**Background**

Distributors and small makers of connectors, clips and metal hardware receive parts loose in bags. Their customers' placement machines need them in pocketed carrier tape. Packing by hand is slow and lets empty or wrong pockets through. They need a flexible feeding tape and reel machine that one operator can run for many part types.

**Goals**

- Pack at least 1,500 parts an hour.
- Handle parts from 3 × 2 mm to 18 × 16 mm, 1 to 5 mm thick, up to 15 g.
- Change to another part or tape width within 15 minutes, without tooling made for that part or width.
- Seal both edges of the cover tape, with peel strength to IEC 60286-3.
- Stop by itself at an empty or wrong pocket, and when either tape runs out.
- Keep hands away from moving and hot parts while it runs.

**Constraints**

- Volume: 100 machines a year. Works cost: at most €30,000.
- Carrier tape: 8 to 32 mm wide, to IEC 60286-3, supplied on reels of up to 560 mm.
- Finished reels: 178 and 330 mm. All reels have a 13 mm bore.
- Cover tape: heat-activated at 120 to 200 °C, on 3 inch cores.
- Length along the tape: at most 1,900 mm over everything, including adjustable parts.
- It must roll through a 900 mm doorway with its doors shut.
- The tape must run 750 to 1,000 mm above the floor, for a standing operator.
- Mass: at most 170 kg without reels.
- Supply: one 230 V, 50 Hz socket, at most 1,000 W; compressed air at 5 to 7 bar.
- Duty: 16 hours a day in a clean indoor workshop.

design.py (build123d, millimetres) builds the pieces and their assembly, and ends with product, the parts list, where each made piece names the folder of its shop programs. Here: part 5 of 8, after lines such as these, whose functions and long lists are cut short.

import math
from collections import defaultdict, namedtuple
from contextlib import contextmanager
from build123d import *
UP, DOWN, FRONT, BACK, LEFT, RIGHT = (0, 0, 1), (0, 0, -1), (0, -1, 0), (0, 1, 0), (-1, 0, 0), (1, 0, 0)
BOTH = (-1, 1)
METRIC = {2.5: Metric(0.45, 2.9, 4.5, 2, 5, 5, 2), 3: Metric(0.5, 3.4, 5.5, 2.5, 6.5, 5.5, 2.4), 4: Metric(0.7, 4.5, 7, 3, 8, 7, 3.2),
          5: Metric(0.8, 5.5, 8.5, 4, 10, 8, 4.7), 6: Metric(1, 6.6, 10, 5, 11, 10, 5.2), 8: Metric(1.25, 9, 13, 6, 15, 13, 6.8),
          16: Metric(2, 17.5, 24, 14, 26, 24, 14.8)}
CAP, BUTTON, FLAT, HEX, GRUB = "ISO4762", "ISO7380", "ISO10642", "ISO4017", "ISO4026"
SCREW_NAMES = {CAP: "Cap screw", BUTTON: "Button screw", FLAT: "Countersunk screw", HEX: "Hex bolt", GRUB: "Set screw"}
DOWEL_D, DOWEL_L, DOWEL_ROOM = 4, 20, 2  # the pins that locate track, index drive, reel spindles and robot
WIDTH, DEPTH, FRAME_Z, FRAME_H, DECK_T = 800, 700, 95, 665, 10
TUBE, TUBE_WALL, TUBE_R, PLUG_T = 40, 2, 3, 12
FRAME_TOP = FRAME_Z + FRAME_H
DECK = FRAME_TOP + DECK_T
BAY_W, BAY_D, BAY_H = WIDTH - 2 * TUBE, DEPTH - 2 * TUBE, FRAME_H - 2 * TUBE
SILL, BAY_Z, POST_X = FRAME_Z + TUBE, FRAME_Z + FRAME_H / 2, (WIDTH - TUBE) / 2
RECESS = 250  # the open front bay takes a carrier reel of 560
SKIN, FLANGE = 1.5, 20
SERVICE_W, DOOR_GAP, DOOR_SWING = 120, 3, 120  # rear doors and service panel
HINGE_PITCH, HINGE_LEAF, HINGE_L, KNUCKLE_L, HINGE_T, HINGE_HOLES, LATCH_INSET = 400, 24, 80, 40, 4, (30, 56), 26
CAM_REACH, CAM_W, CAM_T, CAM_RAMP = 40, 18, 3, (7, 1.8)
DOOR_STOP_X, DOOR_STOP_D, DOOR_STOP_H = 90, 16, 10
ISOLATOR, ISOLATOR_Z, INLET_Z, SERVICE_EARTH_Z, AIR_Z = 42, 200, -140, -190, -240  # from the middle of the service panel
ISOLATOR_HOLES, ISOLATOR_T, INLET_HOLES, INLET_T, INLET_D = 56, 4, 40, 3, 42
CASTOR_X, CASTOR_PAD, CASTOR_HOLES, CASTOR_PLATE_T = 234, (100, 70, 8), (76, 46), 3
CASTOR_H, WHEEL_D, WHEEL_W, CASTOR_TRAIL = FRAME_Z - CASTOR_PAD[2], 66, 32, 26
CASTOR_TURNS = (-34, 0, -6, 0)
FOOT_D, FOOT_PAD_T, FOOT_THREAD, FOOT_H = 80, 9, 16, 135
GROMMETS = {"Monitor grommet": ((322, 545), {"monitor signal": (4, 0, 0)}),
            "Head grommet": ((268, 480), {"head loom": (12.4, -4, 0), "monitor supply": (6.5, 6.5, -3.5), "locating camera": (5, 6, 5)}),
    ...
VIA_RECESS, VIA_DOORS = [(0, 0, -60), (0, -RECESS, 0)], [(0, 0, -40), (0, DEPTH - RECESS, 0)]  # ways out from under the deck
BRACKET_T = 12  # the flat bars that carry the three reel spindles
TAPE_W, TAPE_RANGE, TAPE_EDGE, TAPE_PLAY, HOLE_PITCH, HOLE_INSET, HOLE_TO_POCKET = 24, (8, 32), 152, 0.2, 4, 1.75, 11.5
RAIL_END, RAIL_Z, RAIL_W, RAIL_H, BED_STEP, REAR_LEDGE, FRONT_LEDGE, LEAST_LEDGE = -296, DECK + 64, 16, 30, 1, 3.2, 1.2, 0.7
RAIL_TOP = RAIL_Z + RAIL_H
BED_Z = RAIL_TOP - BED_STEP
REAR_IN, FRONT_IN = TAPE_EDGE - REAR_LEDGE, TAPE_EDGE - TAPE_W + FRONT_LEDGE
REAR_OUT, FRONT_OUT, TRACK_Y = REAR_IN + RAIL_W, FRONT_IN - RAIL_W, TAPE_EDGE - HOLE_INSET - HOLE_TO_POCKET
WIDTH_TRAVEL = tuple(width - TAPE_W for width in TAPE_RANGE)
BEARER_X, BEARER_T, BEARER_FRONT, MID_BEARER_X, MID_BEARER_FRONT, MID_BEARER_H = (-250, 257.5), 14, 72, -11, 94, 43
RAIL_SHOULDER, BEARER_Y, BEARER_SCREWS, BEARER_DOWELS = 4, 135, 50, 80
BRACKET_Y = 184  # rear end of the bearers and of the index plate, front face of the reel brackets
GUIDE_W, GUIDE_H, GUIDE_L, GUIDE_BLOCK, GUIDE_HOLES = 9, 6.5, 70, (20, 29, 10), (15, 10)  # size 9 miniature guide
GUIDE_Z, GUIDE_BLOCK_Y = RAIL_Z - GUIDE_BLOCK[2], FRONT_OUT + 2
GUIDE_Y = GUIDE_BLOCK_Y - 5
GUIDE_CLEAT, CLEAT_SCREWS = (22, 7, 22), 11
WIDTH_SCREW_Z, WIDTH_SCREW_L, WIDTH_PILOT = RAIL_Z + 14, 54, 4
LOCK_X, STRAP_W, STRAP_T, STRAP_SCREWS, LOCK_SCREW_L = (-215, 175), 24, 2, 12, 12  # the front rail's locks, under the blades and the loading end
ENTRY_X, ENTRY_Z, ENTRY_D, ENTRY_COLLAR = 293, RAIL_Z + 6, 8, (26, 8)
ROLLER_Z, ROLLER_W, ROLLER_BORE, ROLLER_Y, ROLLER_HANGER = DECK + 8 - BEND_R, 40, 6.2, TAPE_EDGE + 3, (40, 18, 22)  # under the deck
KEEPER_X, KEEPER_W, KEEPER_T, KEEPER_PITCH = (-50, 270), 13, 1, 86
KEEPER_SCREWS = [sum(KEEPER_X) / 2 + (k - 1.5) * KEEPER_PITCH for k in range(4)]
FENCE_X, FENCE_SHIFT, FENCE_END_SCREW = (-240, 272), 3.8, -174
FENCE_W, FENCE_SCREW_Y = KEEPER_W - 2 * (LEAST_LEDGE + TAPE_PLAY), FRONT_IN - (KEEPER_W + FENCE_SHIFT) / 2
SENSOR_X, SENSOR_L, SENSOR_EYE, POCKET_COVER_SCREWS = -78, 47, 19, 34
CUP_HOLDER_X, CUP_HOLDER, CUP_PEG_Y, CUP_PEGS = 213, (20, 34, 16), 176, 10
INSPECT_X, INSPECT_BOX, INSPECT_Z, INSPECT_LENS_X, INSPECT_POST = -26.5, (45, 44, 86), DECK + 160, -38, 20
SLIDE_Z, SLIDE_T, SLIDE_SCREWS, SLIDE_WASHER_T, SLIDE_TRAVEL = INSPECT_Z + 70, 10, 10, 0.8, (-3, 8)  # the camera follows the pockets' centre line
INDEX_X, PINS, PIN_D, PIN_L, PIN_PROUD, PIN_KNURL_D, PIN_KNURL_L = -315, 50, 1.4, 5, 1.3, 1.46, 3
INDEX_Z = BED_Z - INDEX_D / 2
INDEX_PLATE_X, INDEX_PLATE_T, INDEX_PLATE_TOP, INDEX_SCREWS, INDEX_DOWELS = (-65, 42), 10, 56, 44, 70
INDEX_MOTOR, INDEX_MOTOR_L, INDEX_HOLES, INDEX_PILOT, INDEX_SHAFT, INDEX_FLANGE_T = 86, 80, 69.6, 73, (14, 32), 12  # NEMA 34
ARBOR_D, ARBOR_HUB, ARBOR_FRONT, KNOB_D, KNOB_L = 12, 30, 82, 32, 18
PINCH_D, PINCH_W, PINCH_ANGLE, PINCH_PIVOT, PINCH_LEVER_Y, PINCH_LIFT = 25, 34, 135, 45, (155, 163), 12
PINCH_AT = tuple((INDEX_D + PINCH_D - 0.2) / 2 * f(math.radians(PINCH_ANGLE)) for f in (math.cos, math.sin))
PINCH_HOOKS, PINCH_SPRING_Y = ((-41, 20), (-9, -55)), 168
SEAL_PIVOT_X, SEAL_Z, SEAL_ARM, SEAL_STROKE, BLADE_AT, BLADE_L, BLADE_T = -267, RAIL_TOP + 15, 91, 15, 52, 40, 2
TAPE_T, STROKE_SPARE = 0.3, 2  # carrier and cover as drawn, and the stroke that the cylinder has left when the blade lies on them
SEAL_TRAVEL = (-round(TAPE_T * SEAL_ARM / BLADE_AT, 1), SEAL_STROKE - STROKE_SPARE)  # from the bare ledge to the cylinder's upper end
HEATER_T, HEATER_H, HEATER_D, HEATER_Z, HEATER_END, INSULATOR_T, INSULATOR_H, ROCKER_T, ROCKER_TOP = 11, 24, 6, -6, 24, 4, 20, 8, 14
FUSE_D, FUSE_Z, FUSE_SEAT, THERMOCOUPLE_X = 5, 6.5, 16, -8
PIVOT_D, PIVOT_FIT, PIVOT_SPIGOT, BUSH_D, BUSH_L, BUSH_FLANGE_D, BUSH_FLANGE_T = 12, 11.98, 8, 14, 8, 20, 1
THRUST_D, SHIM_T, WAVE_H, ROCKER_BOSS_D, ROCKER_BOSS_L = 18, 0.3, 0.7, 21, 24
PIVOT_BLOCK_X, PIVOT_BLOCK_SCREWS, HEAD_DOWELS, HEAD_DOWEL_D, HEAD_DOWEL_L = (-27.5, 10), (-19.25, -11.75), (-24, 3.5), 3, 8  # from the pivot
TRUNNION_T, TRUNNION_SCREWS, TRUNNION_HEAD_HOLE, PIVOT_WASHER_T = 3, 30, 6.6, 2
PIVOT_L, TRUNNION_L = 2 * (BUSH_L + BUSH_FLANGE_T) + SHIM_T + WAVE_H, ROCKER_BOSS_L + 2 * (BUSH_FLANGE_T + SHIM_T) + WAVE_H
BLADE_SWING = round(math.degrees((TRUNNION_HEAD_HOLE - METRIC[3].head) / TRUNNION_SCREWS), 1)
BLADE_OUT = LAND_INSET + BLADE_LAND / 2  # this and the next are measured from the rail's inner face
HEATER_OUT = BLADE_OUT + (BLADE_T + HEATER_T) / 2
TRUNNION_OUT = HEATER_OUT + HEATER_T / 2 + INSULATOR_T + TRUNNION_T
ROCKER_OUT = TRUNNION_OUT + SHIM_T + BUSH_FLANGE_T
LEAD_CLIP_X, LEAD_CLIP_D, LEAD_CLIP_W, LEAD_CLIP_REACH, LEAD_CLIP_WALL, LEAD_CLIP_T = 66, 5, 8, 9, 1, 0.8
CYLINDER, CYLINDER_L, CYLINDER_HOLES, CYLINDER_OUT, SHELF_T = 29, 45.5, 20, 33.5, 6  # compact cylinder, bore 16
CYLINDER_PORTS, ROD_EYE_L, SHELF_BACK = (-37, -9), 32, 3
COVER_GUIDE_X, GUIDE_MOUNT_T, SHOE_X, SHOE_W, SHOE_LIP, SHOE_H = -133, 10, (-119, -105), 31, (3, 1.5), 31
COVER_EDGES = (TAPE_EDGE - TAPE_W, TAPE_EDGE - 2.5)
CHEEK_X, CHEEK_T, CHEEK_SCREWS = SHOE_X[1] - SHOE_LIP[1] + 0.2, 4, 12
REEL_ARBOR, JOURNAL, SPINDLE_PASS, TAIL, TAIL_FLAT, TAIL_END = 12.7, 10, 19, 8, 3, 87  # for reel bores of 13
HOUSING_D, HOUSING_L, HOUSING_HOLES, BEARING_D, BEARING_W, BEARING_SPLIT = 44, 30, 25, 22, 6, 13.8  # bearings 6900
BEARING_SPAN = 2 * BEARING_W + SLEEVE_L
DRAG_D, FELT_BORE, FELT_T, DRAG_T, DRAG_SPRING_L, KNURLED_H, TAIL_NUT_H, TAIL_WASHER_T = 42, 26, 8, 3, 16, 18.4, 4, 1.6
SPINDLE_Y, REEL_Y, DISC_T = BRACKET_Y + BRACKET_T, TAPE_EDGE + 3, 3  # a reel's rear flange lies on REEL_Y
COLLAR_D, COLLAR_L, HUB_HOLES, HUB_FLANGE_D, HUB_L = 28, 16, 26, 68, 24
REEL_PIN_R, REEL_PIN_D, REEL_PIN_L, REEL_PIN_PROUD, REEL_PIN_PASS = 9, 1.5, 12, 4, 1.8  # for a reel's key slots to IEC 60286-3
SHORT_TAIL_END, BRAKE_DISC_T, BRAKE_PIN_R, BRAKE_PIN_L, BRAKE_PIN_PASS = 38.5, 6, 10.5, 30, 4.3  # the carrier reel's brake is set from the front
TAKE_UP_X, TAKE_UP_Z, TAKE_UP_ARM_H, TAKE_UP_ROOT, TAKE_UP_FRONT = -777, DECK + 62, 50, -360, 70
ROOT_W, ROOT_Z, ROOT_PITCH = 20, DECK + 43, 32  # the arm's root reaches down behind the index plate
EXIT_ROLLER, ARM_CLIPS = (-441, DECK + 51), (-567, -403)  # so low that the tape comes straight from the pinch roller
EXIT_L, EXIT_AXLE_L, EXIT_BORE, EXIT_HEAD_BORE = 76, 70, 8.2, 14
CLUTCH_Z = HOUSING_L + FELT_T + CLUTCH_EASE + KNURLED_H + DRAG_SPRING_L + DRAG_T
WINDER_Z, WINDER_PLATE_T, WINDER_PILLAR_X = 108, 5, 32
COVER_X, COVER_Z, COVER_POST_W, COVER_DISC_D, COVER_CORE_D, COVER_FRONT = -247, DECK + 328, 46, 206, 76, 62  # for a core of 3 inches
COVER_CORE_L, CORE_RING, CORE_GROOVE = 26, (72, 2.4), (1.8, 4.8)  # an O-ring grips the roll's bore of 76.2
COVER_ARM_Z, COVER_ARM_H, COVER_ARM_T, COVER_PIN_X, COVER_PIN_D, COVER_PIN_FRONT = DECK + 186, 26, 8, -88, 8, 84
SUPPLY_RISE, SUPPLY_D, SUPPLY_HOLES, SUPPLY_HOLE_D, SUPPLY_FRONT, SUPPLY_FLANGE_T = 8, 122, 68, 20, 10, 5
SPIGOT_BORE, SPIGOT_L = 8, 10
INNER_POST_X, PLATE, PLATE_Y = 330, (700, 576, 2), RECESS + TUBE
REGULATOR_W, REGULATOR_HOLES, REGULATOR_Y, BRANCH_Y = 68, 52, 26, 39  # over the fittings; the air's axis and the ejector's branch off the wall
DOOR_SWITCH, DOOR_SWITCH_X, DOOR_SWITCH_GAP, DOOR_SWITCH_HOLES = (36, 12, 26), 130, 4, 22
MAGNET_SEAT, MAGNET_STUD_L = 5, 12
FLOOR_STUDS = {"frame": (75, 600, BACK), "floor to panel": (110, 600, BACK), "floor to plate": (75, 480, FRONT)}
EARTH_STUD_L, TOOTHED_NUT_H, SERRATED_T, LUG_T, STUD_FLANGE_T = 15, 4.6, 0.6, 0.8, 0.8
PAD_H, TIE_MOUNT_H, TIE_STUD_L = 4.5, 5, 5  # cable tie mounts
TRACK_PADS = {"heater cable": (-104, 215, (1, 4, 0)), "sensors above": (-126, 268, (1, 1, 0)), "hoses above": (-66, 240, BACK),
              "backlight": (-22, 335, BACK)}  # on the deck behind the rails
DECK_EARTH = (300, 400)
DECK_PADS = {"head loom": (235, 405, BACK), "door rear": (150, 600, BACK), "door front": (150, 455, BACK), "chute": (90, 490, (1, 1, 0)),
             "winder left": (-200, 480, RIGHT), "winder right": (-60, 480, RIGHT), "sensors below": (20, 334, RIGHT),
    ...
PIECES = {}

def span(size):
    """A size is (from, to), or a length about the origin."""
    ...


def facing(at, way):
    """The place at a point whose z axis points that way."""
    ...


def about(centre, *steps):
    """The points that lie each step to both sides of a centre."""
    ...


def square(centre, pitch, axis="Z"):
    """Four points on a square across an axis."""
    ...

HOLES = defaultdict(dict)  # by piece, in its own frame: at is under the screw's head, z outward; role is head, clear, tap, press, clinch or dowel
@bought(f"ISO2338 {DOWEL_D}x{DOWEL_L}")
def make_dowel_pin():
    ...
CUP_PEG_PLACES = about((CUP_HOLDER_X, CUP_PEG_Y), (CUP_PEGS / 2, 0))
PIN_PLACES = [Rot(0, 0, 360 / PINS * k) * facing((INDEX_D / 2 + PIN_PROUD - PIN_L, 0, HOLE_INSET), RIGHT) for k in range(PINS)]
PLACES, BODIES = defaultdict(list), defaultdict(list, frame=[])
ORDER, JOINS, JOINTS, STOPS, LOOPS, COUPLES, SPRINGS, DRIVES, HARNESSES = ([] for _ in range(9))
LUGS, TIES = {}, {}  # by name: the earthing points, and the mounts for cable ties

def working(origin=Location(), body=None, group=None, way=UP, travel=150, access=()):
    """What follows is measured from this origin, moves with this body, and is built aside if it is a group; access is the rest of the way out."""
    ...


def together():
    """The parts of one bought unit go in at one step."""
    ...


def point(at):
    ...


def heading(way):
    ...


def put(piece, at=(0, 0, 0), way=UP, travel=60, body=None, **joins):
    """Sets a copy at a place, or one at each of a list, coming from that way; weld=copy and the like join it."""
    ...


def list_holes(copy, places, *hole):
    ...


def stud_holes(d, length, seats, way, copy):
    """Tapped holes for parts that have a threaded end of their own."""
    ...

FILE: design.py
def put_nuts(d, *placing):
    PIECES[f"Nut M{d}"] = {"bought": f"ISO4032 M{d}"}
    return put(f"Nut M{d}", *placing)


def lock_nuts(d, seats, out):
    PIECES[f"Lock nut M{d}"] = {"bought": f"{'ISO10511' if d < 5 else 'ISO7040'} M{d}"}
    put(f"Lock nut M{d}", [facing(seat, out) for seat in seats], out, 3 * d)


def clinch_nuts(d, seats, out, sheet):
    """Nuts pressed into a sheet, at points of its face that looks that way."""
    PIECES[f"Clinch nut M{d}"] = {"bought": f"CLINCH M{d}"}
    places = [facing(seat, out) for seat in seats]
    list_holes(sheet, places, "clinch", None, d, SKIN, 0, 0)
    put(f"Clinch nut M{d}", places, out, 25, press=sheet)


def on_studs(piece, thick, stud, points, sheet):
    """A unit of this thickness under nuts, on M4 studs that are pressed into the sheet below the origin."""
    seats = [Pos(at) for at in points]
    list_holes(sheet, seats, "press", None, 4, SKIN, 0, 0)
    put(stud, [at * Pos(0, 0, -SKIN) for at in seats], DOWN, press=sheet)
    put(piece)
    put_nuts(4, [at * Pos(0, 0, thick) for at in seats])


def fasten(standard, d, length, heads, way, *stack, sunk=0, grip=0, nutted=False, body=None):
    """Screws with their heads at these points, through the stack of copies into its last one, or into nuts behind it."""
    name, places = f"{SCREW_NAMES[standard]} M{d}x{length}", [facing(head, way) for head in heads]
    PIECES[name] = {"bought": f"{standard} M{d}x{length}", **({"finish": "stainless steel"} if standard in (BUTTON, FLAT) else {})}
    for copy in stack:
        role = "tap" if copy == stack[-1] and not nutted else "head" if copy == stack[0] else "clear"
        list_holes(copy, places, role, standard, d, length, sunk, grip)
    return put(name, places, way, length + sunk + 2, body)


def dowel(seats, way, plate, thick, copy):
    """Pins that are driven from that way through a plate of this thickness, half their length into the copy that stands on it at these points."""
    list_holes(plate, [facing(seat, way) * Pos(0, 0, thick) for seat in seats], "dowel", None, DOWEL_D, thick + DOWEL_ROOM, 0, 0)
    list_holes(copy, [facing(seat, way) for seat in seats], "dowel", None, DOWEL_D, DOWEL_L / 2 + DOWEL_ROOM, 0, 0)
    put("Dowel pin", [facing(seat, way) * Pos(0, 0, -DOWEL_L / 2) for seat in seats], way, thick + DOWEL_L / 2 + 2, press=[plate, copy])


def pegs(piece, seats, depth, copy):
    """Dowels that stand up from these points of a copy, pressed so deep into it."""
    list_holes(copy, [Pos(Vector(seat)) for seat in seats], "dowel", None, DOWEL_D, depth + DOWEL_ROOM, 0, 0)
    put(piece, [Vector(seat) - (0, 0, depth) for seat in seats], press=copy)


def press_in(piece, at, plate, thick):
    """Stands a piece on a plate of this thickness, with its spigot pressed into a reamed hole."""
    list_holes(plate, [Pos(Vector(at))], "dowel", None, SPIGOT_BORE, thick + DOWEL_ROOM, 0, 0)
    return put(piece, at, press=plate)


def earth_point(name, holder, at, out, leads):
    """Where a lug lies, and the way in which its wire leads off."""
    LUGS[name] = {"on": holder, "by": "ring M5", "at": point(at), "row": heading(out), "out": heading(leads)}


def earth_stud(name, sheet, at, out, leads, welded=False):
    """A stud pressed into a sheet, or welded behind one whose face stays plain. The first nut bites through the coat; the second holds the lug on it."""
    at, out = Vector(at), Vector(out)
    if welded:
        stud, at = put("Weld stud", facing(at, out), out, 15, weld=sheet), at + out * STUD_FLANGE_T
    else:
        list_holes(sheet, [facing(at, out)], "press", None, 5, SKIN, 0, 0)
        stud = put("Earth stud", facing(at - out * SKIN, out), -out, EARTH_STUD_L + 2, press=sheet)
    seat = Location(Plane(at, out.cross(Vector(leads)), out))
    put("Earthing nut", seat, out, EARTH_STUD_L)
    earth_point(name, stud, at + out * TOOTHED_NUT_H, out, leads)
    put_nuts(5, seat * Pos(0, 0, TOOTHED_NUT_H + LUG_T), out, EARTH_STUD_L)


def earth_screw(name, plate, at, out, leads=FRONT):
    """A bolt for one lug, in a plate whose anodising its washer bites through."""
    at, out = Vector(at), Vector(out)
    put("Serrated washer", facing(at, out), out, 15)
    earth_point(name, fasten(HEX, 5, 8, [at + out * (SERRATED_T + LUG_T)], out, plate)[0], at + out * SERRATED_T, out, leads)


def tie_pad(name, copy, at, out, along):
    """A self-adhesive mount on a copy's face, for a bundle that runs along that way."""
    TIES[name] = put("Tie pad", Location(Plane(at, along, out)), out, 40, glue=copy), PAD_H


def tie_base(name, copy, at, out, along):
    """A screw-in mount, for a bundle that is shaken or pulled."""
    stud_holes(3, TIE_STUD_L, [at], out, copy)
    TIES[name] = put("Tie base", Location(Plane(at, along, out)), out, 20), TIE_MOUNT_H


def joint(name, kind, on, at, axis, limits=None, moves=None, **more):
    JOINTS.append({"name": name, "type": kind, "on": on, "moves": moves or name, "at": point(at), "axis": heading(axis),
                   **({"range": list(limits)} if limits else {}), **more})


def stop(name, at, *between):
    STOPS.append({"joint": name, "at": at, "between": list(between)})


def drive(name, case, output, rated, peak, speed, **more):
    DRIVES.append({"joint": name, "by": [case, output], "rated": rated, "peak": peak, "speed": speed, **more})


def spring(copy, body, at, other_body, other_at):
    SPRINGS.append({"copy": copy, "from": [body, point(at)], "to": [other_body, point(other_at)]})


def placed(piece, part):
    return [place * part for place in PLACES[piece]]


def listed_pieces():
    """The pieces, with the tapped holes of the bought units."""
    pieces = {name: dict(PIECES[name]) for name in PLACES}
    for name, piece in pieces.items():
        tapped = [{"male": False, "d": hole.d, "pitch": METRIC[hole.d].pitch, "from": list((hole.at * Pos(0, 0, -hole.grip)).position),
                   "to": list((hole.at * Pos(0, 0, -hole.length - 2 * METRIC[hole.d].pitch)).position)} for hole in HOLES[name].values() if hole.role == "tap"]
        if "bought" in piece and tapped:
            piece["threads"] = piece.get("threads", []) + tapped
    return pieces


def lay_frame():
    """The welded cabinet: tubes by MIG, sheets stitched to them, powder coated as one."""
    low, high, mid_y = FRAME_Z + TUBE / 2, FRAME_TOP - TUBE / 2, RECESS + TUBE / 2
    front_y, rear_y = TUBE / 2, DEPTH - TUBE / 2
    posts, sides = {}, {}
    for side, hand in zip(BOTH, ("Left", "Right")):
        x = side * POST_X
        with working(group=f"{hand.lower()} side frame", way=(side, 0, 0), travel=60):
            front = put("Front post", (x, front_y, BAY_Z))
            sides[side] = [put(piece, facing((x, DEPTH / 2, z), BACK), BACK, weld=front) for piece, z in (("Side tube", low), ("Deck tube", high))]
            posts[side] = front, put("Rear post", Pos(x, rear_y, BAY_Z) * Rot(0, 90 - 90 * side, 0), BACK, weld=sides[side])
            for post, y in zip(posts[side], (front_y, rear_y)):
                put("Top plug", (x, y, FRAME_TOP - PLUG_T), weld=post)
                put("Foot plug", (x, y, FRAME_Z), DOWN, weld=post)
            sheet = put(f"{hand} panel", facing((side * WIDTH / 2, DEPTH / 2, BAY_Z), (-side, 0, 0)), (side, 0, 0), weld=posts[side])
            earth_stud(f"{hand.lower()} side", sheet, (side * (WIDTH / 2 - SKIN), DEPTH - 90, BAY_Z + 90), (-side, 0, 0), DOWN)
        if side < 0:
            fronts = put("Cross tube", [facing((0, front_y, z), RIGHT) for z in (low, high)], RIGHT, weld=front)
            mids = [put("Cross tube", facing((0, mid_y, z), RIGHT), RIGHT, weld=tube) for z, tube in zip((low, high), sides[side])]
            rears = put("Rear tube", [Pos(0, rear_y, z) * Rot(0, turn, 0) for z, turn in ((low, 90), (high, 270))], RIGHT, weld=posts[side][1])
    JOINS.extend([tube, other, "weld"] for tube, other in zip(fronts + rears + mids, [posts[1][0]] * 2 + [posts[1][1]] * 2 + sides[1]))
    inner = put("Inner post", about((0, mid_y, BAY_Z), (INNER_POST_X, 0, 0)), BACK, weld=mids)
    put("Spindle bar", (0, RECESS + BRACKET_T, BAY_Z), BACK, weld=mids)
    put("Recess floor", facing((0, (RECESS + TUBE) / 2, SILL), DOWN), weld=[fronts[0], mids[0]])
    floor = put("Bay floor", facing((0, (RECESS + DEPTH) / 2, SILL), DOWN), weld=[rears[0], mids[0]])
    for name, (x, y, leads) in FLOOR_STUDS.items():
        earth_stud(name, floor, (x, y, SILL), UP, leads)
    put("Recess liner", (0, RECESS, BAY_Z), FRONT, RECESS + 10, weld=inner)
    corners = about((0, DEPTH / 2, CASTOR_H), (CASTOR_X, 0, 0), (0, (DEPTH - CASTOR_PAD[1]) / 2, 0))
    pads = [put("Castor pad", at, DOWN, weld=tube) for at, tube in zip(corners, (fronts[0], rears[0]) * 2)]
    for n, (pad, at, turn) in enumerate(zip(pads, corners, CASTOR_TURNS), 1):
        fork, wheel, axle = f"castor {n}", f"castor wheel {n}", (CASTOR_TRAIL, 0, WHEEL_D / 2 - CASTOR_H)
        with together():
            plate = put("Castor plate", at, DOWN)
            with working(Pos(at) * Rot(0, 0, turn), fork):
                put("Castor fork")
                put("Castor axle", axle)
                put("Castor wheel", axle, body=wheel)
                joint(fork, "hinge", "frame", (0, 0, -7), UP)
                joint(wheel, "hinge", fork, axle, BACK)
        for side in BOTH:
            with working(access=[(0, side * 60, 0)]):
                fasten(HEX, 8, 10, about(at + (0, side * CASTOR_HOLES[1] / 2, -CASTOR_PLATE_T), (CASTOR_HOLES[0] / 2, 0, 0)), DOWN, plate, pad)
    for n, at in enumerate(about((0, DEPTH / 2, 0), (POST_X, 0, 0), (0, (DEPTH - TUBE) / 2, 0)), 1):
        with working(Pos(at), group=f"foot {n}", way=DOWN, travel=50):
            with together():
                put("Levelling foot")
                put("Foot pad")
            put("Foot nut", (0, 0, FRAME_Z - METRIC[FOOT_THREAD].nut))


def lay_deck():
    with working(group="deck"):
        deck = put("Deck", (0, 0, DECK))
        earth_screw("deck", deck, (*DECK_EARTH, FRAME_TOP), DOWN)
        for pads, z, out in ((DECK_PADS, FRAME_TOP, DOWN), (TRACK_PADS, DECK, UP)):
            for name, (x, y, along) in pads.items():
                tie_pad(name, deck, (x, y, z), out, along)
    for n, head in enumerate(about((0, DEPTH / 2, DECK), (POST_X, 0, 0), (0, (DEPTH - TUBE) / 2, 0)), 1):
        fasten(FLAT, 8, 20, [head], UP, deck, f"Top plug-{n}")
    for n, side in enumerate(BOTH, 1):
        fasten(FLAT, 4, 16, about((side * POST_X, DEPTH / 2, DECK), (0, (DEPTH - TUBE) / 6, 0)), UP, deck, f"Deck tube-{n}")


def lay_grommets():
    for piece, (at, _) in GROMMETS.items():
        put(piece, (*at, DECK), travel=14, snap="Deck-1")


def panel_unit(piece, at, way, wall, nut_piece, travel=80):
    """A unit that goes through a hole in a panel and is held by its nut from behind."""
    copy = put(piece, facing(at, way), way, travel)
    put(nut_piece, facing(Vector(at) - Vector(way) * wall, -Vector(way)), -Vector(way), travel - 20)
    return copy


def lay_doors():
    for name, turn in (("right", 0), ("left", 180)):
        door_body, latch_body = f"{name} door", f"{name} latch"
        pin_x, latch_x = (BAY_W - DOOR_GAP) / 2, SERVICE_W / 2 + DOOR_GAP + LATCH_INSET
        post, tube = ("Rear post-1", "Rear tube-1") if turn else ("Rear post-2", "Rear tube-2")
        with working(Pos(0, DEPTH, BAY_Z) * Rot(0, turn, 0)):
            switch_at = Vector(DOOR_SWITCH_X, -FLANGE - DOOR_SWITCH_GAP - DOOR_SWITCH[1] / 2, BAY_H / 2)
            fasten(BUTTON, 4, 30, about(switch_at - (0, 0, DOOR_SWITCH[2]), (DOOR_SWITCH_HOLES / 2, 0, 0)), DOWN, put("Door switch", switch_at, BACK), tube)
            for side, other in zip(BOTH, ("Rear tube-2" if turn else "Rear tube-1", tube)):
                seat = facing((DOOR_STOP_X, -FLANGE - DOOR_STOP_D / 2, side * BAY_H / 2), (0, 0, -side))
                door_stop = put("Door stop", seat, BACK)
                fasten(BUTTON, 4, 16, [(seat * Pos(0, 0, DOOR_STOP_H)).position], (0, 0, -side), other)
            with working(body=door_body, group=door_body, way=BACK):
                middle = facing(((BAY_W + SERVICE_W) / 4, 0, 0), FRONT)
                door, leaves = put("Door", middle), []
                put("Door seal", middle, FRONT, glue=door)
                for z in span(HINGE_PITCH):
                    holes = about((pin_x - HINGE_HOLES[0] / 2, 0, z), (0, 0, HINGE_HOLES[1] / 2))
                    clinch_nuts(4, [at - (0, SKIN, 0) for at in holes], FRONT, door)
                    with together():
                        leaves.append(put("Hinge frame leaf", (pin_x, HINGE_T, z), BACK, body="frame"))
                        leaf = put("Hinge door leaf", (pin_x, HINGE_T, z))
                    fasten(FLAT, 4, 10, [at + (0, HINGE_T, 0) for at in holes], BACK, leaf, nutted=True)
                earth_stud(door_body, door, (pin_x - 50, -SKIN, 0), FRONT, UP if turn else DOWN)
                with working(facing((DOOR_SWITCH_X, -SKIN, BAY_H / 2 - DOOR_SWITCH[2] + 9), FRONT)):
                    on_studs("Door magnet", MAGNET_SEAT, "Magnet stud", about((0, 0, 0), (DOOR_SWITCH_HOLES / 2, 0, 0)), door)
                with working(facing((latch_x, 0, 0), BACK)):
                    with together():
                        barrel, insert = put("Latch barrel"), put("Latch insert", body=latch_body)
                    put("Panel nut 19", facing((0, 0, -SKIN), DOWN), DOWN, 25)
                    cam = put("Latch cam", (0, 0, -FLANGE - 0.1), DOWN, 20, latch_body)
                    fasten(BUTTON, 4, 8, [(0, 0, -FLANGE - 0.1 - CAM_T)], DOWN, cam, insert, grip=CAM_T, body=latch_body)
                    joint(latch_body, "hinge", door_body, (0, 0, 0), UP, (0, 90), holds_by=[barrel, insert])
            for leaf, z in zip(leaves, span(HINGE_PITCH)):
                fasten(FLAT, 4, 10, about((pin_x + HINGE_HOLES[0] / 2, HINGE_T, z), (0, 0, HINGE_HOLES[1] / 2)), BACK, leaf, post)
            joint(door_body, "hinge", "frame", (pin_x, HINGE_T, 0), DOWN, (0, DOOR_SWING), after={latch_body: 90})
            stop(door_body, 0, door, door_stop)
    with working(Pos(0, DEPTH + SKIN, BAY_Z)):
        with working(group="service panel", way=BACK):
            service = put("Service panel", facing((0, 0, 0), FRONT))
            for piece, z, pitch, d, flange in (("Isolator", ISOLATOR_Z, ISOLATOR_HOLES, 4, ISOLATOR_T), ("Mains inlet", INLET_Z, INLET_HOLES, 3, INLET_T)):
                clinch_nuts(d, about((0, -SKIN, z), (pitch / 2, 0, 0)), FRONT, service)
                fasten(BUTTON, d, 10, about((0, flange, z), (pitch / 2, 0, 0)), BACK, put(piece, facing((0, 0, z), BACK), BACK), nutted=True)
            earth_stud("service panel", service, (38, -SKIN, SERVICE_EARTH_Z), FRONT, DOWN)
            for name, z in (("isolator", 80), ("inlet", -30)):
                tie_pad(name, service, (0, -SKIN, z), FRONT, UP)
            fasten(BUTTON, 4, 8, about((0, -SKIN, AIR_Z + 14), (REGULATOR_HOLES / 2, 0, 0)), FRONT, service, put("Filter regulator", (0, 0, AIR_Z), BACK), grip=SKIN)
        for tube, z in zip(("Rear tube-1", "Rear tube-2"), span(FRAME_H - TUBE)):
            fasten(BUTTON, 4, 8, about((0, 0, z), (SERVICE_W / 3, 0, 0)), BACK, service, tube)


def lay_seal_blade(out):
    """Blade, heater and trunnion; the origin lies on the rail's inner face, on the trunnion's axis."""
    middle, heads = out * HEATER_OUT, out * TRUNNION_OUT
    heater_block = put("Heater block", middle)
    blade = put("Seal blade", Pos(out * BLADE_OUT) * Rot(0, 0, 90 - 90 * out.Y), -out)
    fasten(FLAT, 3, 10, about(out * (BLADE_OUT - BLADE_T / 2), (7, 0, 0)), -out, blade, heater_block)
    for piece, x, z, way in (("Seal heater", 0, HEATER_Z, DOWN), ("Thermal fuse", (BLADE_L - FUSE_SEAT) / 2, FUSE_Z, UP)):
        put(piece, middle + (0, 0, z), RIGHT)
        fasten(GRUB, 3, 3, [middle + (x, 0, 0) + Vector(way) * (HEATER_H / 2)], way, heater_block)
    seat = middle + (THERMOCOUPLE_X, 0, HEATER_H / 2)
    stud_holes(4, 5, [seat], UP, heater_block)
    put("Thermocouple", seat)
    insulator = put("Seal insulator", middle + out * ((HEATER_T + INSULATOR_T) / 2), out)
    trunnion = put("Seal trunnion", facing(heads, out), out)
    put("Seal shim", facing(heads, out), out)
    return trunnion, fasten(CAP, 3, 16, about(heads, (TRUNNION_SCREWS / 2, 0, 0)), out, trunnion, insulator, heater_block)


def lay_seal_head(name, side, rail_copy, on):
    """Origin on the rail's inner face, on the pivot's axis; side is the way out from the tape."""
    out, rocker_body, blade_body, rod_body = Vector(0, side, 0), f"{name} rocker", f"{name} blade", f"{name} seal"
    top, foot = RAIL_TOP - SEAL_Z, RAIL_Z - SEAL_Z

    def retain(shaft, at):
        put("Pivot washer", facing(at, out), out, 10)
        fasten(BUTTON, 5, 8, [at + out * PIVOT_WASHER_T], out, shaft)

    def bushes(housing, inner_face, width):
        for at, way in ((inner_face, -out), (inner_face + out * width, out)):
            put("Seal bush", facing(at, way), way, 20, press=housing)

    with working(Pos(SEAL_PIVOT_X, REAR_IN if side > 0 else FRONT_IN, SEAL_Z)):
        half_turn, centre, middle = Rot(0, 0, 90 - 90 * side), out * (ROCKER_OUT - BUSH_FLANGE_T - BUSH_L), Vector(BLADE_AT, 0, 0)
        dowels = [centre + (x, 0, top) for x in HEAD_DOWELS]
        put("Head dowel", [at - (0, 0, HEAD_DOWEL_L / 2) for at in dowels], press=rail_copy)
        with working(group=f"{name} head"):
            pivot_block = put("Seal pivot block", centre + (0, 0, top))
            bushes(pivot_block, centre - out * BUSH_L, 2 * BUSH_L)
            with working(body=rocker_body):
                with working(facing(out * ROCKER_OUT, out), group=f"{name} pivot", way=-out, travel=35):
                    pivot = put("Seal pivot")
                    put("Seal wave washer", (0, 0, -PIVOT_L))
                    put("Seal shim", (0, 0, WAVE_H - PIVOT_L))
                with working(group=rocker_body, way=out, travel=20):
                    rocker = put("Rear seal rocker" if side > 0 else "Seal rocker", out * (ROCKER_OUT + ROCKER_T / 2))
                    bushes(rocker, middle + out * ROCKER_OUT, ROCKER_BOSS_L)
                retain(pivot, out * (ROCKER_OUT + ROCKER_T))
            with working(Pos(middle), blade_body):
                with working(group=blade_body, way=-out, travel=35):
                    trunnion, heads = lay_seal_blade(out)
                end = out * (TRUNNION_OUT + TRUNNION_L)
                put("Seal shim", facing(end - out * (WAVE_H + SHIM_T), out), out, 10)
                put("Seal wave washer", facing(end - out * WAVE_H, out), out, 10)
                retain(trunnion, end)
            with working(Pos(out * (ROCKER_OUT + ROCKER_T / 2) + (LEAD_CLIP_X, 0, ROCKER_TOP)) * half_turn, rocker_body):
                fasten(BUTTON, 3, 6, [(0, 0, LEAD_CLIP_T)], UP, put("Lead clip"), rocker)
        for copy, way in ((rail_copy, UP), (pivot_block, DOWN)):
            list_holes(copy, [facing(at, way) for at in dowels], "dowel", None, HEAD_DOWEL_D, HEAD_DOWEL_L / 2 + 0.5, 0, 0)
        fasten(CAP, 3, 12, [centre + (x, 0, top + 6) for x in PIVOT_BLOCK_SCREWS], UP, pivot_block, rail_copy, sunk=19)
        axis = out * CYLINDER_OUT + (SEAL_ARM, 0, 0)
        with working(group=f"{name} cylinder", way=out, travel=40, access=[(0, 0, 120)]):
            bracket = put("Cylinder bracket", Pos(out * RAIL_W + (SEAL_ARM, 0, foot)) * half_turn)
            with together():
                cylinder, rod = put("Seal cylinder", axis + (0, 0, foot), DOWN), put("Seal piston rod", axis + (0, 0, foot + STROKE_SPARE), body=rod_body)
            fasten(CAP, 3, 45, square(axis + (0, 0, foot - CYLINDER_L + 6), CYLINDER_HOLES), DOWN, cylinder, bracket, sunk=6)
            ports = [axis + (CYLINDER / 2, 0, foot + z) for z in CYLINDER_PORTS]
            stud_holes(5, 4, ports, RIGHT, cylinder)
            put("Hose union", [facing(port, RIGHT) for port in ports], RIGHT)
            put("Rod nut", axis + (0, 0, -ROD_EYE_L - METRIC[6].nut), body=rod_body)
            eye = put("Rod eye", axis, body=rod_body)
        fasten(CAP, 4, 12, about(out * (RAIL_W + SHELF_BACK) + (SEAL_ARM, 0, foot + 18), (10, 0, 0)), out, bracket, rail_copy)
        put("Rod eye pin", facing(axis - out * 14, out), out, 25, rod_body, press=eye)
        joint(rod_body, "slide", on, axis, UP, SEAL_TRAVEL)
        joint(rocker_body, "hinge", on, centre, FRONT)
        joint(blade_body, "hinge", rocker_body, middle + out * (ROCKER_OUT + ROCKER_T / 2), FRONT, span(2 * BLADE_SWING), holds_by="load", after={rod_body: SEAL_TRAVEL[1]})
        for end in span(2 * BLADE_SWING):
            stop(blade_body, end, heads[0], rocker)
        LOOPS.append({"between": [rocker_body, rod_body], "type": "slot", "at": point(axis), "axis": list(BACK), "along": list(RIGHT)})
        drive(rod_body, cylinder, rod, 60, 90, 150)  # pulling, at 4 and 6 bar


def lay_track():
    bearers = [put(piece, (x, BRACKET_Y, DECK)) for piece, x in zip(("Left bearer", "Right bearer", "Middle bearer"), (*BEARER_X, MID_BEARER_X))]
    for copy, x in zip(bearers, (*BEARER_X, MID_BEARER_X)):
        with working(access=VIA_RECESS):
            fasten(CAP, 6, 20, about((x, BEARER_Y, FRAME_TOP), (0, BEARER_SCREWS / 2, 0)), DOWN, "Deck-1", copy)
            if x in BEARER_X:
                dowel(about((x, BEARER_Y, DECK), (0, BEARER_DOWELS / 2, 0)), DOWN, "Deck-1", DECK_T, copy)
    tie_base("heater leads", bearers[0], (BEARER_X[0] + BEARER_T / 2, 160, DECK + 28), RIGHT, (0, 3, 1))
    blocks = []
    for copy, x in zip(bearers, BEARER_X):
        guide = put("Width guide", (x, GUIDE_Y, GUIDE_Z))
        fasten(CAP, 3, 8, [(x, GUIDE_Y + y, GUIDE_Z + 3) for y in (-30, -10, 10, 30)], UP, guide, copy, sunk=3.5)
        blocks.append(put("Width guide block", (x, GUIDE_BLOCK_Y, GUIDE_Z), FRONT, 70, "track width"))

    def keeper(rail_copy, y, screw_y):
        put("Keeper strip", (0, y, RAIL_TOP))
        fasten(BUTTON, 3, 8, [(x, screw_y, RAIL_TOP + KEEPER_T) for x in KEEPER_SCREWS], UP, rail_copy)

    with working(group="rear rail"):
        rear = put("Rear rail", (0, REAR_IN, RAIL_Z))
        straps = put("Lock strap", [(x, REAR_IN + RAIL_W / 2, RAIL_Z) for x in LOCK_X], DOWN)
        for strap, x in zip(straps, LOCK_X):
            fasten(BUTTON, 4, 10, about((x, REAR_IN + RAIL_W / 2, RAIL_Z - STRAP_T), (STRAP_SCREWS / 2, 0, 0)), DOWN, strap, rear)
    for copy, x in zip(bearers[:2], BEARER_X):
        fasten(CAP, 4, 30, [(x, REAR_OUT - 6, RAIL_TOP - 8)], UP, rear, copy, sunk=8)
    holder = put("Cup holder", (CUP_HOLDER_X, BRACKET_Y, RAIL_Z), BACK)
    fasten(CAP, 4, 30, about((CUP_HOLDER_X, REAR_OUT - 6, RAIL_TOP - 8), (CUP_PEGS / 2, 0, 0)), UP, rear, holder, sunk=8)
    pegs("Dowel pin", [at + (0, 0, RAIL_Z) for at in CUP_PEG_PLACES], 2 * DOWEL_D, holder)
    keeper(rear, *[TAPE_EDGE - 1 + KEEPER_W / 2] * 2)
    cheek = put("Cover cheek", (CHEEK_X, REAR_OUT, RAIL_TOP), BACK)
    fasten(CAP, 3, 10, about((CHEEK_X - 7, REAR_OUT + CHEEK_T, RAIL_TOP - 8), (CHEEK_SCREWS / 2, 0, 0)), BACK, cheek, rear)
    fasten(CAP, 3, 16, about((SENSOR_X, REAR_OUT + 10, RAIL_TOP - 11), (16, 0, 0)), BACK, put("Hole sensor", (SENSOR_X, REAR_OUT, RAIL_TOP), BACK), rear)
    with working(body="track width"):
        front = put("Front rail", (0, FRONT_IN, RAIL_Z))
        for copy, x in zip(blocks, BEARER_X):
            fasten(CAP, 3, 25, about((x, GUIDE_BLOCK_Y + GUIDE_HOLES[1] / 2, RAIL_TOP - 8), (GUIDE_HOLES[0] / 2, 0, 0)), UP, front, copy, sunk=8, grip=RAIL_H - 8)
        cleat, (_, thick, height) = put("Guide cleat", (BEARER_X[0], FRONT_OUT, RAIL_Z), FRONT), GUIDE_CLEAT
        fasten(CAP, 4, 12, about((BEARER_X[0], FRONT_OUT - thick + 4, RAIL_Z + height / 2), (0, 0, CLEAT_SCREWS / 2)), FRONT, cleat, front, sunk=4)
        fasten(CAP, 3, 25, about((BEARER_X[0], GUIDE_BLOCK_Y - GUIDE_HOLES[1] / 2, RAIL_Z + height), (GUIDE_HOLES[0] / 2, 0, 0)), UP, cleat, blocks[0], grip=height)
        seats = [(x, FRONT_IN - RAIL_W / 2, RAIL_Z - STRAP_T) for x in LOCK_X]
        stud_holes(5, LOCK_SCREW_L, seats, DOWN, front)
        locks = put("Rail lock screw", [facing(seat, DOWN) for seat in seats], DOWN, LOCK_SCREW_L + 2)
        put("Tape fence", (0, TAPE_EDGE - TAPE_W - TAPE_PLAY - FENCE_W / 2, BED_Z))
        fasten(BUTTON, 3, 6, [(FENCE_END_SCREW, FENCE_SCREW_Y, RAIL_TOP)], UP, front)
        keeper(front, FRONT_IN - KEEPER_W / 2, FENCE_SCREW_Y)
        cover = put("Pocket cover", (SENSOR_X, FRONT_OUT, RAIL_TOP))
        fasten(CAP, 3, 16, about((SENSOR_X, FENCE_SCREW_Y, RAIL_TOP + 9), (POCKET_COVER_SCREWS / 2, 0, 0)), UP, cover, front, sunk=3)
        lay_seal_head("front", -1, front, "track width")
        with working(Pos(COVER_GUIDE_X, FRONT_OUT, RAIL_TOP)):
            with working(group="cover guide"):
                guide_block, shoe_at = put("Cover guide block"), Vector(SHOE_X[0] - COVER_GUIDE_X, COVER_EDGES[0] - FRONT_OUT, 0)
                fasten(CAP, 4, 40, about(shoe_at + (-34, 11, 17), (0, 7, 0)), LEFT, guide_block, put("Cover shoe", shoe_at, RIGHT), sunk=13)
                mount = put("Cover guide mount", way=FRONT)
                fasten(CAP, 3, 12, about((-21, 3 - GUIDE_MOUNT_T, 12), (6.5, 0, 0)), FRONT, mount, guide_block, sunk=3)
            fasten(CAP, 5, 16, about((0, 4 - GUIDE_MOUNT_T, -12), (18, 0, 0)), FRONT, mount, front, sunk=4)
    lay_seal_head("rear", 1, rear, "frame")
    head = Vector(MID_BEARER_X, FRONT_OUT, WIDTH_SCREW_Z)
    with working(body="width screw"):
        width_screw = put("Width screw", facing(head, BACK), FRONT)
        put("E clip", facing(head + (0, RAIL_W + 0.08, 0), BACK), LEFT, 12, snap=width_screw)
    shaft_end = Vector(ENTRY_X, FRONT_OUT - WIDTH_TRAVEL[1], ENTRY_Z)
    shaft = put("Entry shaft", facing((ENTRY_X, REAR_OUT, ENTRY_Z), FRONT), BACK, 70, press=rear)
    collar = put("Entry collar", facing(shaft_end, FRONT), FRONT)
    fasten(BUTTON, 5, 12, [shaft_end - (0, ENTRY_COLLAR[1] - 3, 0)], FRONT, collar, shaft)
    joint("track width", "slide", "frame", (0, GUIDE_BLOCK_Y, RAIL_Z), FRONT, WIDTH_TRAVEL, holds_by=[locks[0], straps[0]])
    joint("width screw", "hinge", "track width", head, FRONT, [360 * end for end in WIDTH_TRAVEL])
    COUPLES.append({"follows": "track width", "drive": "width screw", "ratio": 1 / 360, "between": [rear, width_screw]})
    stop("track width", WIDTH_TRAVEL[0], blocks[0], bearers[0])
    stop("track width", WIDTH_TRAVEL[1], front, collar)
    with working(Pos(ENTRY_X, ROLLER_Y, FRAME_TOP), access=VIA_RECESS):
        axle, (width, thick, height) = facing((0, 0, ROLLER_Z - FRAME_TOP), FRONT), ROLLER_HANGER
        with working(group="entry roller", way=DOWN, travel=20):
            hanger = put("Roller hanger")
            stud_holes(5, 8, [axle.position], FRONT, hanger)
            put("Entry roller", axle, FRONT, body="entry roller")
            put("Roller axle", axle, FRONT)
        fasten(CAP, 5, 30, about((0, thick - 7, -height), (width / 2 - 7, 0, 0)), DOWN, hanger, "Deck-1")
        joint("entry roller", "hinge", "frame", (axle * Pos(0, 0, ROLLER_W / 2)).position, FRONT)


def lay_index_drive():
    plate_face = BRACKET_Y - INDEX_PLATE_T
    with working(Pos(INDEX_X, 0, INDEX_Z), group="index drive", way=LEFT):
        plate = put("Index plate", (0, BRACKET_Y, 0))
        with together():
            motor, shaft = put("Index motor", (0, BRACKET_Y, 0), BACK), put("Index motor shaft", (0, BRACKET_Y, 0), body="index")
        fasten(CAP, 5, 25, square((0, plate_face + 5, 0), INDEX_HOLES, "Y"), FRONT, plate, motor, sunk=5, nutted=True)
        lock_nuts(5, square((0, BRACKET_Y + INDEX_FLANGE_T, 0), INDEX_HOLES, "Y"), BACK)
        with working(body="index"):
            with working(facing((0, TAPE_EDGE, 0), FRONT)):
                arbor = put("Index arbor")
                fasten(GRUB, 5, 8, [(0, INDEX_SHAFT[0] / 2 + 7, -14)], BACK, arbor, sunk=1)
                with working(group="pin wheel", travel=80):
                    wheel = put("Pin wheel")
                    for at in PIN_PLACES:
                        put("Sprocket pin", at, Plane(at).z_dir, PIN_L, press=wheel)
                fasten(FLAT, 3, 10, [(Rot(0, 0, turn) * Pos(0, -12, REAR_LEDGE)).position for turn in (0, 120, 240)], UP, wheel, arbor)
                support = put("Support wheel", (0, 0, TAPE_EDGE - FRONT_IN))
                fasten(GRUB, 4, 6, [(0, ARBOR_D / 2 + 5, TAPE_EDGE - FRONT_IN + 13)], BACK, support)
                knob = put("Index knob", (0, 0, TAPE_EDGE - ARBOR_FRONT - KNOB_L + 6))
                fasten(GRUB, 4, 10, [(0, ARBOR_D / 2 + 9, TAPE_EDGE - ARBOR_FRONT - 6)], BACK, knob, sunk=1)
        pivot, roller = Vector(0, plate_face, PINCH_PIVOT), Vector(PINCH_AT[0], PINCH_LEVER_Y[0], PINCH_AT[1])
        (hook_x, hook_z), (anchor_x, anchor_z) = PINCH_HOOKS
        stud_holes(5, 8, [pivot], FRONT, plate)
        stud_holes(3, 5, [(anchor_x, plate_face, anchor_z)], FRONT, plate)
        put("Spring anchor", facing((anchor_x, plate_face, anchor_z), FRONT), FRONT, 8)
        put("Pinch spacer", facing(pivot, FRONT), FRONT)
        with working(body="pinch lever", group="pinch lever", way=(-1, 0, 1), travel=60):
            lever = put("Pinch lever", (0, PINCH_LEVER_Y[0], PINCH_PIVOT))
            stud_holes(3, 5, [(hook_x, PINCH_LEVER_Y[1], hook_z)], BACK, lever)
            stud_holes(5, 8, [roller], FRONT, lever)
            put("Spring anchor", facing((hook_x, PINCH_LEVER_Y[1], hook_z), BACK), BACK)
            with working(facing(roller, FRONT)):
                core = put("Pinch core", (0, 0, 0.1), body="pinch roller")
                tyre = put("Pinch tyre", (0, 0, 1.1), body="pinch roller", glue=core)
                put("Pinch axle")
        put("Pinch pivot", facing(pivot, FRONT), FRONT, 40)
        hook, anchor = Vector(hook_x, PINCH_SPRING_Y, hook_z), Vector(anchor_x, PINCH_SPRING_Y, anchor_z)
        pull = (hook - anchor).normalized()
        spring(put("Pinch spring", facing(anchor + pull * 2, pull), (-pull.Z, 0, pull.X), 20), "frame", anchor + pull * 2, "pinch lever", hook - pull * 2)
        joint("index", "hinge", "frame", (0, TAPE_EDGE, 0), FRONT)
        joint("pinch lever", "hinge", "frame", (0, sum(PINCH_LEVER_Y) / 2, PINCH_PIVOT), BACK, (0, PINCH_LIFT))
        joint("pinch roller", "hinge", "pinch lever", roller, FRONT)
        COUPLES.append({"follows": "pinch roller", "drive": "index", "between": [tyre, wheel], "friction": True})
        drive("index", motor, shaft, 3, 4.5, 720)
    with working(access=VIA_RECESS):
        foot = Vector(INDEX_X, plate_face + INDEX_PLATE_T / 2, DECK)
        fasten(CAP, 5, 20, about(foot - (0, 0, DECK_T), (INDEX_SCREWS / 2, 0, 0)), DOWN, "Deck-1", plate)
        dowel(about(foot, (INDEX_DOWELS / 2, 0, 0)), DOWN, "Deck-1", DECK_T, plate)

def lay_inspection():
    with working(group="pocket inspection"):
        post = put("Inspection post", (MID_BEARER_X, BRACKET_Y, DECK))
        at, seat = Vector(INSPECT_LENS_X, TRACK_Y, INSPECT_Z), Vector(MID_BEARER_X, BRACKET_Y + INSPECT_POST / 2, SLIDE_Z)
        with working(group="camera slide"):
            slide, grip = put("Camera slide", seat), SLIDE_T - 4.5
            heads = about((MID_BEARER_X, TRACK_Y + INSPECT_BOX[1] / 2 + grip, INSPECT_Z + 44), (0, 0, 14))
            fasten(CAP, 4, 12, heads, BACK, slide, put("Pocket camera", at, FRONT), sunk=4.5, grip=grip)
        clamps = about(seat + (0, 0, SLIDE_T), (0, SLIDE_SCREWS / 2, 0))
        put("Slide washer", clamps)
        fasten(CAP, 4, 20, [clamp + (0, 0, SLIDE_WASHER_T) for clamp in clamps], UP, post)
        put("Pocket lens", at, DOWN)
        put("Camera plug", at + (0, 0, INSPECT_BOX[2]))
    fasten(CAP, 5, 30, about((MID_BEARER_X, BRACKET_Y + INSPECT_POST, DECK + 34), (0, 0, 18)), BACK, post, "Middle bearer-1")


def lay_spindle(name, piece, bar):
    """Housing, bearings and spindle on the rear of a bar; the origin's z points rearward."""
    with working(group=f"{name} housing", travel=40):
        housing = put("Bearing housing")
        for z in (BEARING_SPAN - BEARING_W, 0):
            with together():
                put("Bearing outer ring", (0, 0, z), DOWN, press=housing)
                put("Bearing inner ring", (0, 0, z), body=name)
            if z:
                put("Spindle sleeve", (0, 0, BEARING_W), DOWN, body=name)
    fasten(FLAT, 4, 20, [(x, x, -BRACKET_T) for x in span(HOUSING_HOLES)], DOWN, bar, housing)
    dowel([(x, -x, 0) for x in span(HOUSING_HOLES)], DOWN, bar, BRACKET_T, housing)
    with working(body=name):
        put(piece, way=DOWN, travel=105)
        put("Spindle washer", (0, 0, BEARING_SPAN), travel=70)
        put("Spindle lock nut", (0, 0, BEARING_SPAN + TAIL_WASHER_T), travel=70)
    return housing


def lay_disc(piece, core=None):
    """A disc on its hub, with a core for a roll or a pin for a reel; the origin is on the disc's face, z toward the operator."""
    hub_z = -DISC_T - HUB_L
    with working(group=piece.lower(), travel=140):
        hub, disc = put("Disc hub", (0, 0, hub_z)), put(piece, (0, 0, -DISC_T))
        if core:
            fasten(CAP, 4, 30, square((0, 0, 19), HUB_HOLES), UP, put(core), disc, hub, sunk=7)
            put("Core ring", (0, 0, sum(CORE_GROOVE) / 2))
        else:
            fasten(FLAT, 4, 10, square((0, 0, 0), HUB_HOLES), UP, disc, hub)
            put("Reel pin", (REEL_PIN_R, 0, 0), press=hub)
    fasten(GRUB, 5, 8, [(0, REEL_ARBOR / 2 + 8, hub_z + 8)], BACK, hub)


def thumb_screw(flange, z, turn, piece="Thumb screw", proud=0):
    way = (Rot(0, 0, turn) * Pos(1, 0)).position
    stud_holes(5, 6, [way * (COLLAR_D / 2) + (0, 0, z)], way, flange)
    return put(piece, Location(Plane(way * (REEL_ARBOR / 2 + proud) + (0, 0, z), way.cross(Vector(UP)), way)), way, 12)


def lay_take_up():
    arm = put("Take up arm", (TAKE_UP_X, SPINDLE_Y, TAKE_UP_Z), LEFT)
    root = Vector(TAKE_UP_ROOT - ROOT_W / 2, BRACKET_Y, ROOT_Z)
    fasten(CAP, 6, 20, [root + (0, BRACKET_T, k * ROOT_PITCH) for k in (-1, 0, 1)], BACK, arm, "Index plate-1")
    dowel(about(root, (0, 0, ROOT_PITCH / 2)), BACK, arm, BRACKET_T, "Index plate-1")
    with working(facing((EXIT_ROLLER[0], BRACKET_Y, EXIT_ROLLER[1]), FRONT)):
        stud_holes(6, 11, [(0, 0, 0)], UP, arm)
        put("Exit guide", body="exit guide")
        put("Exit axle", travel=90)
        joint("exit guide", "hinge", "frame", (0, 0, EXIT_AXLE_L / 2), DOWN)
    for name, x in zip(("outer arm", "inner arm"), ARM_CLIPS):
        tie_base(name, arm, (x, SPINDLE_Y, TAKE_UP_Z + TAKE_UP_ARM_H / 2 - 6), BACK, RIGHT)
    with working(facing((TAKE_UP_X, SPINDLE_Y, TAKE_UP_Z), BACK)):
        lay_spindle("take-up", "Take up spindle", arm)
        with working(Pos(0, 0, CLUTCH_Z - DRAG_T - DRAG_SPRING_L), "take-up"):
            put("Spindle nut", (0, 0, -KNURLED_H - TAIL_NUT_H))
            put("Knurled nut", Rot(180, 0, 0))
            spring(put("Clutch spring"), "take-up", (0, 0, 0), "take-up", (0, 0, DRAG_SPRING_L))
            put("Drag washer", (0, 0, DRAG_SPRING_L))
        feet = about((0, 0, 0), (WINDER_PILLAR_X, 0, 0))
        pillars, face = put("Winder pillar", feet), WINDER_Z + WINDER_PLATE_T
        for at, pillar in zip(feet, pillars):
            fasten(FLAT, 5, 20, [at - (0, 0, BRACKET_T)], DOWN, arm, pillar)
        with working(group="winder", travel=60):
            plate = put("Winder plate", (0, 0, WINDER_Z))
            with together():
                motor, shaft = put("Winder motor", (0, 0, face)), put("Winder motor shaft", (0, 0, face), body="take-up")
            fasten(FLAT, 4, 10, square((0, 0, WINDER_Z), 24), DOWN, plate, motor, grip=WINDER_PLATE_T)
            with working(body="take-up"):
                disc = put("Clutch disc", (0, 0, CLUTCH_Z + FELT_T), DOWN)
                fasten(GRUB, 4, 6, [(0, 9, CLUTCH_Z + FELT_T + 10)], BACK, disc)
                put("Friction ring", (0, 0, CLUTCH_Z), DOWN, glue=disc)
        for at, pillar in zip(feet, pillars):
            fasten(CAP, 5, 16, [at + (0, 0, face)], UP, plate, pillar)
        joint("take-up", "hinge", "frame", (0, 0, 0), DOWN)
        drive("take-up", motor, shaft, 0.15, 0.25, 360)  # what the felt clutch passes before it slips
    with working(facing((TAKE_UP_X, REEL_Y, TAKE_UP_Z), FRONT), "take-up"):
        lay_disc("Take up disc")
        thumb_screw(put("Reel clamp", (0, 0, TAPE_W + 5), travel=70), TAPE_W + 18, 110)


def lay_cover_tape():
    post = put("Cover post", (COVER_X, SPINDLE_Y, COVER_Z), BACK, 30)
    fasten(CAP, 6, 25, about((BEARER_X[0], SPINDLE_Y, DECK + 36), (0, 0, 16)), BACK, post, "Left bearer-1")
    tie_pad("cover post", post, (COVER_X - 12, SPINDLE_Y, DECK + 85), BACK, (1, 0, -2))
    arm, rear = put("Cover arm", (COVER_X, SPINDLE_Y, COVER_ARM_Z), BACK), SPINDLE_Y + COVER_ARM_T
    fasten(CAP, 4, 12, about((COVER_X, rear - 2, COVER_ARM_Z), (13, 0, 0)), BACK, arm, post, sunk=2)
    fasten(CAP, 4, 16, [(COVER_PIN_X, rear, COVER_ARM_Z)], BACK, arm, put("Cover pin", facing((COVER_PIN_X, SPINDLE_Y, COVER_ARM_Z), FRONT), FRONT))
    for y in (COVER_EDGES[1] + 7, COVER_EDGES[0]):
        stud_holes(3, 2, [(COVER_PIN_X, y - 3.5, COVER_ARM_Z - 7)], DOWN, put("Cover pin collar", facing((COVER_PIN_X, y, COVER_ARM_Z), FRONT), FRONT, 80))
        put("Collar screw", facing((COVER_PIN_X, y - 3.5, COVER_ARM_Z - 4), DOWN), DOWN, 8)
    with working(facing((COVER_X, SPINDLE_Y, COVER_Z), BACK)):
        felt = put("Friction ring", (0, 0, HOUSING_L), glue=lay_spindle("cover reel", "Cover spindle", post))
        with working(Pos(0, 0, HOUSING_L + FELT_T), "cover reel"):
            washer = put("Drag washer")
            spring(put("Drag spring", (0, 0, DRAG_T)), "cover reel", (0, 0, DRAG_T), "cover reel", (0, 0, DRAG_T + DRAG_SPRING_L))
            put("Knurled nut", (0, 0, DRAG_T + DRAG_SPRING_L))
            put("Spindle nut", (0, 0, DRAG_T + DRAG_SPRING_L + KNURLED_H), travel=10)
        joint("cover reel", "hinge", "frame", (0, 0, 0), DOWN, holds_by=[felt, washer])
    with working(facing((COVER_X, COVER_EDGES[1], COVER_Z), FRONT), "cover reel"):
        lay_disc("Cover back disc", "Cover core")
        with working(Pos(0, 0, COVER_CORE_L)):
            with working(group="cover clamp", travel=80):
                clamp = put("Cover clamp", (0, 0, DISC_T))
                fasten(BUTTON, 3, 8, square((0, 0, 0), 40), DOWN, put("Cover front disc", way=DOWN), clamp)
            thumb_screw(clamp, DISC_T + 17, -90, "Cover lever", 20)


def lay_supply_reel():
    with working(facing((0, RECESS + BRACKET_T, BAY_Z + SUPPLY_RISE), BACK)):
        lay_spindle("supply reel", "Supply spindle", "Spindle bar-1")
    with working(facing((0, RECESS, BAY_Z + SUPPLY_RISE), FRONT)):
        felt, seat = put("Friction ring", travel=RECESS, glue="Spindle bar-1"), FELT_T + BRAKE_DISC_T
        with working(body="supply reel"):
            with working(group="brake disc", travel=RECESS):
                disc = put("Brake disc", (0, 0, FELT_T))
                pegs("Brake pin", [(0, BRAKE_PIN_R, seat)], BRAKE_DISC_T, disc)
            spring(put("Brake spring", (0, 0, seat), travel=RECESS), "supply reel", (0, 0, seat), "supply reel", (0, 0, seat + DRAG_SPRING_L))
            with working(Pos(0, 0, seat + DRAG_SPRING_L)):
                thumb_screw(put("Brake collar", travel=RECESS), COLLAR_L / 2, -90)
        joint("supply reel", "hinge", "frame", (0, 0, -BRACKET_T), UP, holds_by=[felt, disc])
    for y, way in ((REEL_Y, BACK), (REEL_Y - TAPE_W - 5, FRONT)):
        with working(Pos(0, y, BAY_Z + SUPPLY_RISE), "supply reel"):
            flange = put("Supply flange", facing((0, 0, 0), way), FRONT, 180)
            with working(facing((0, 0, 0), way)):
                thumb_screw(flange, SUPPLY_FLANGE_T + 9, -90)
                if way == BACK:
                    put("Reel pin", facing((REEL_PIN_R, 0, 0), DOWN), DOWN, REEL_Y, press=flange)
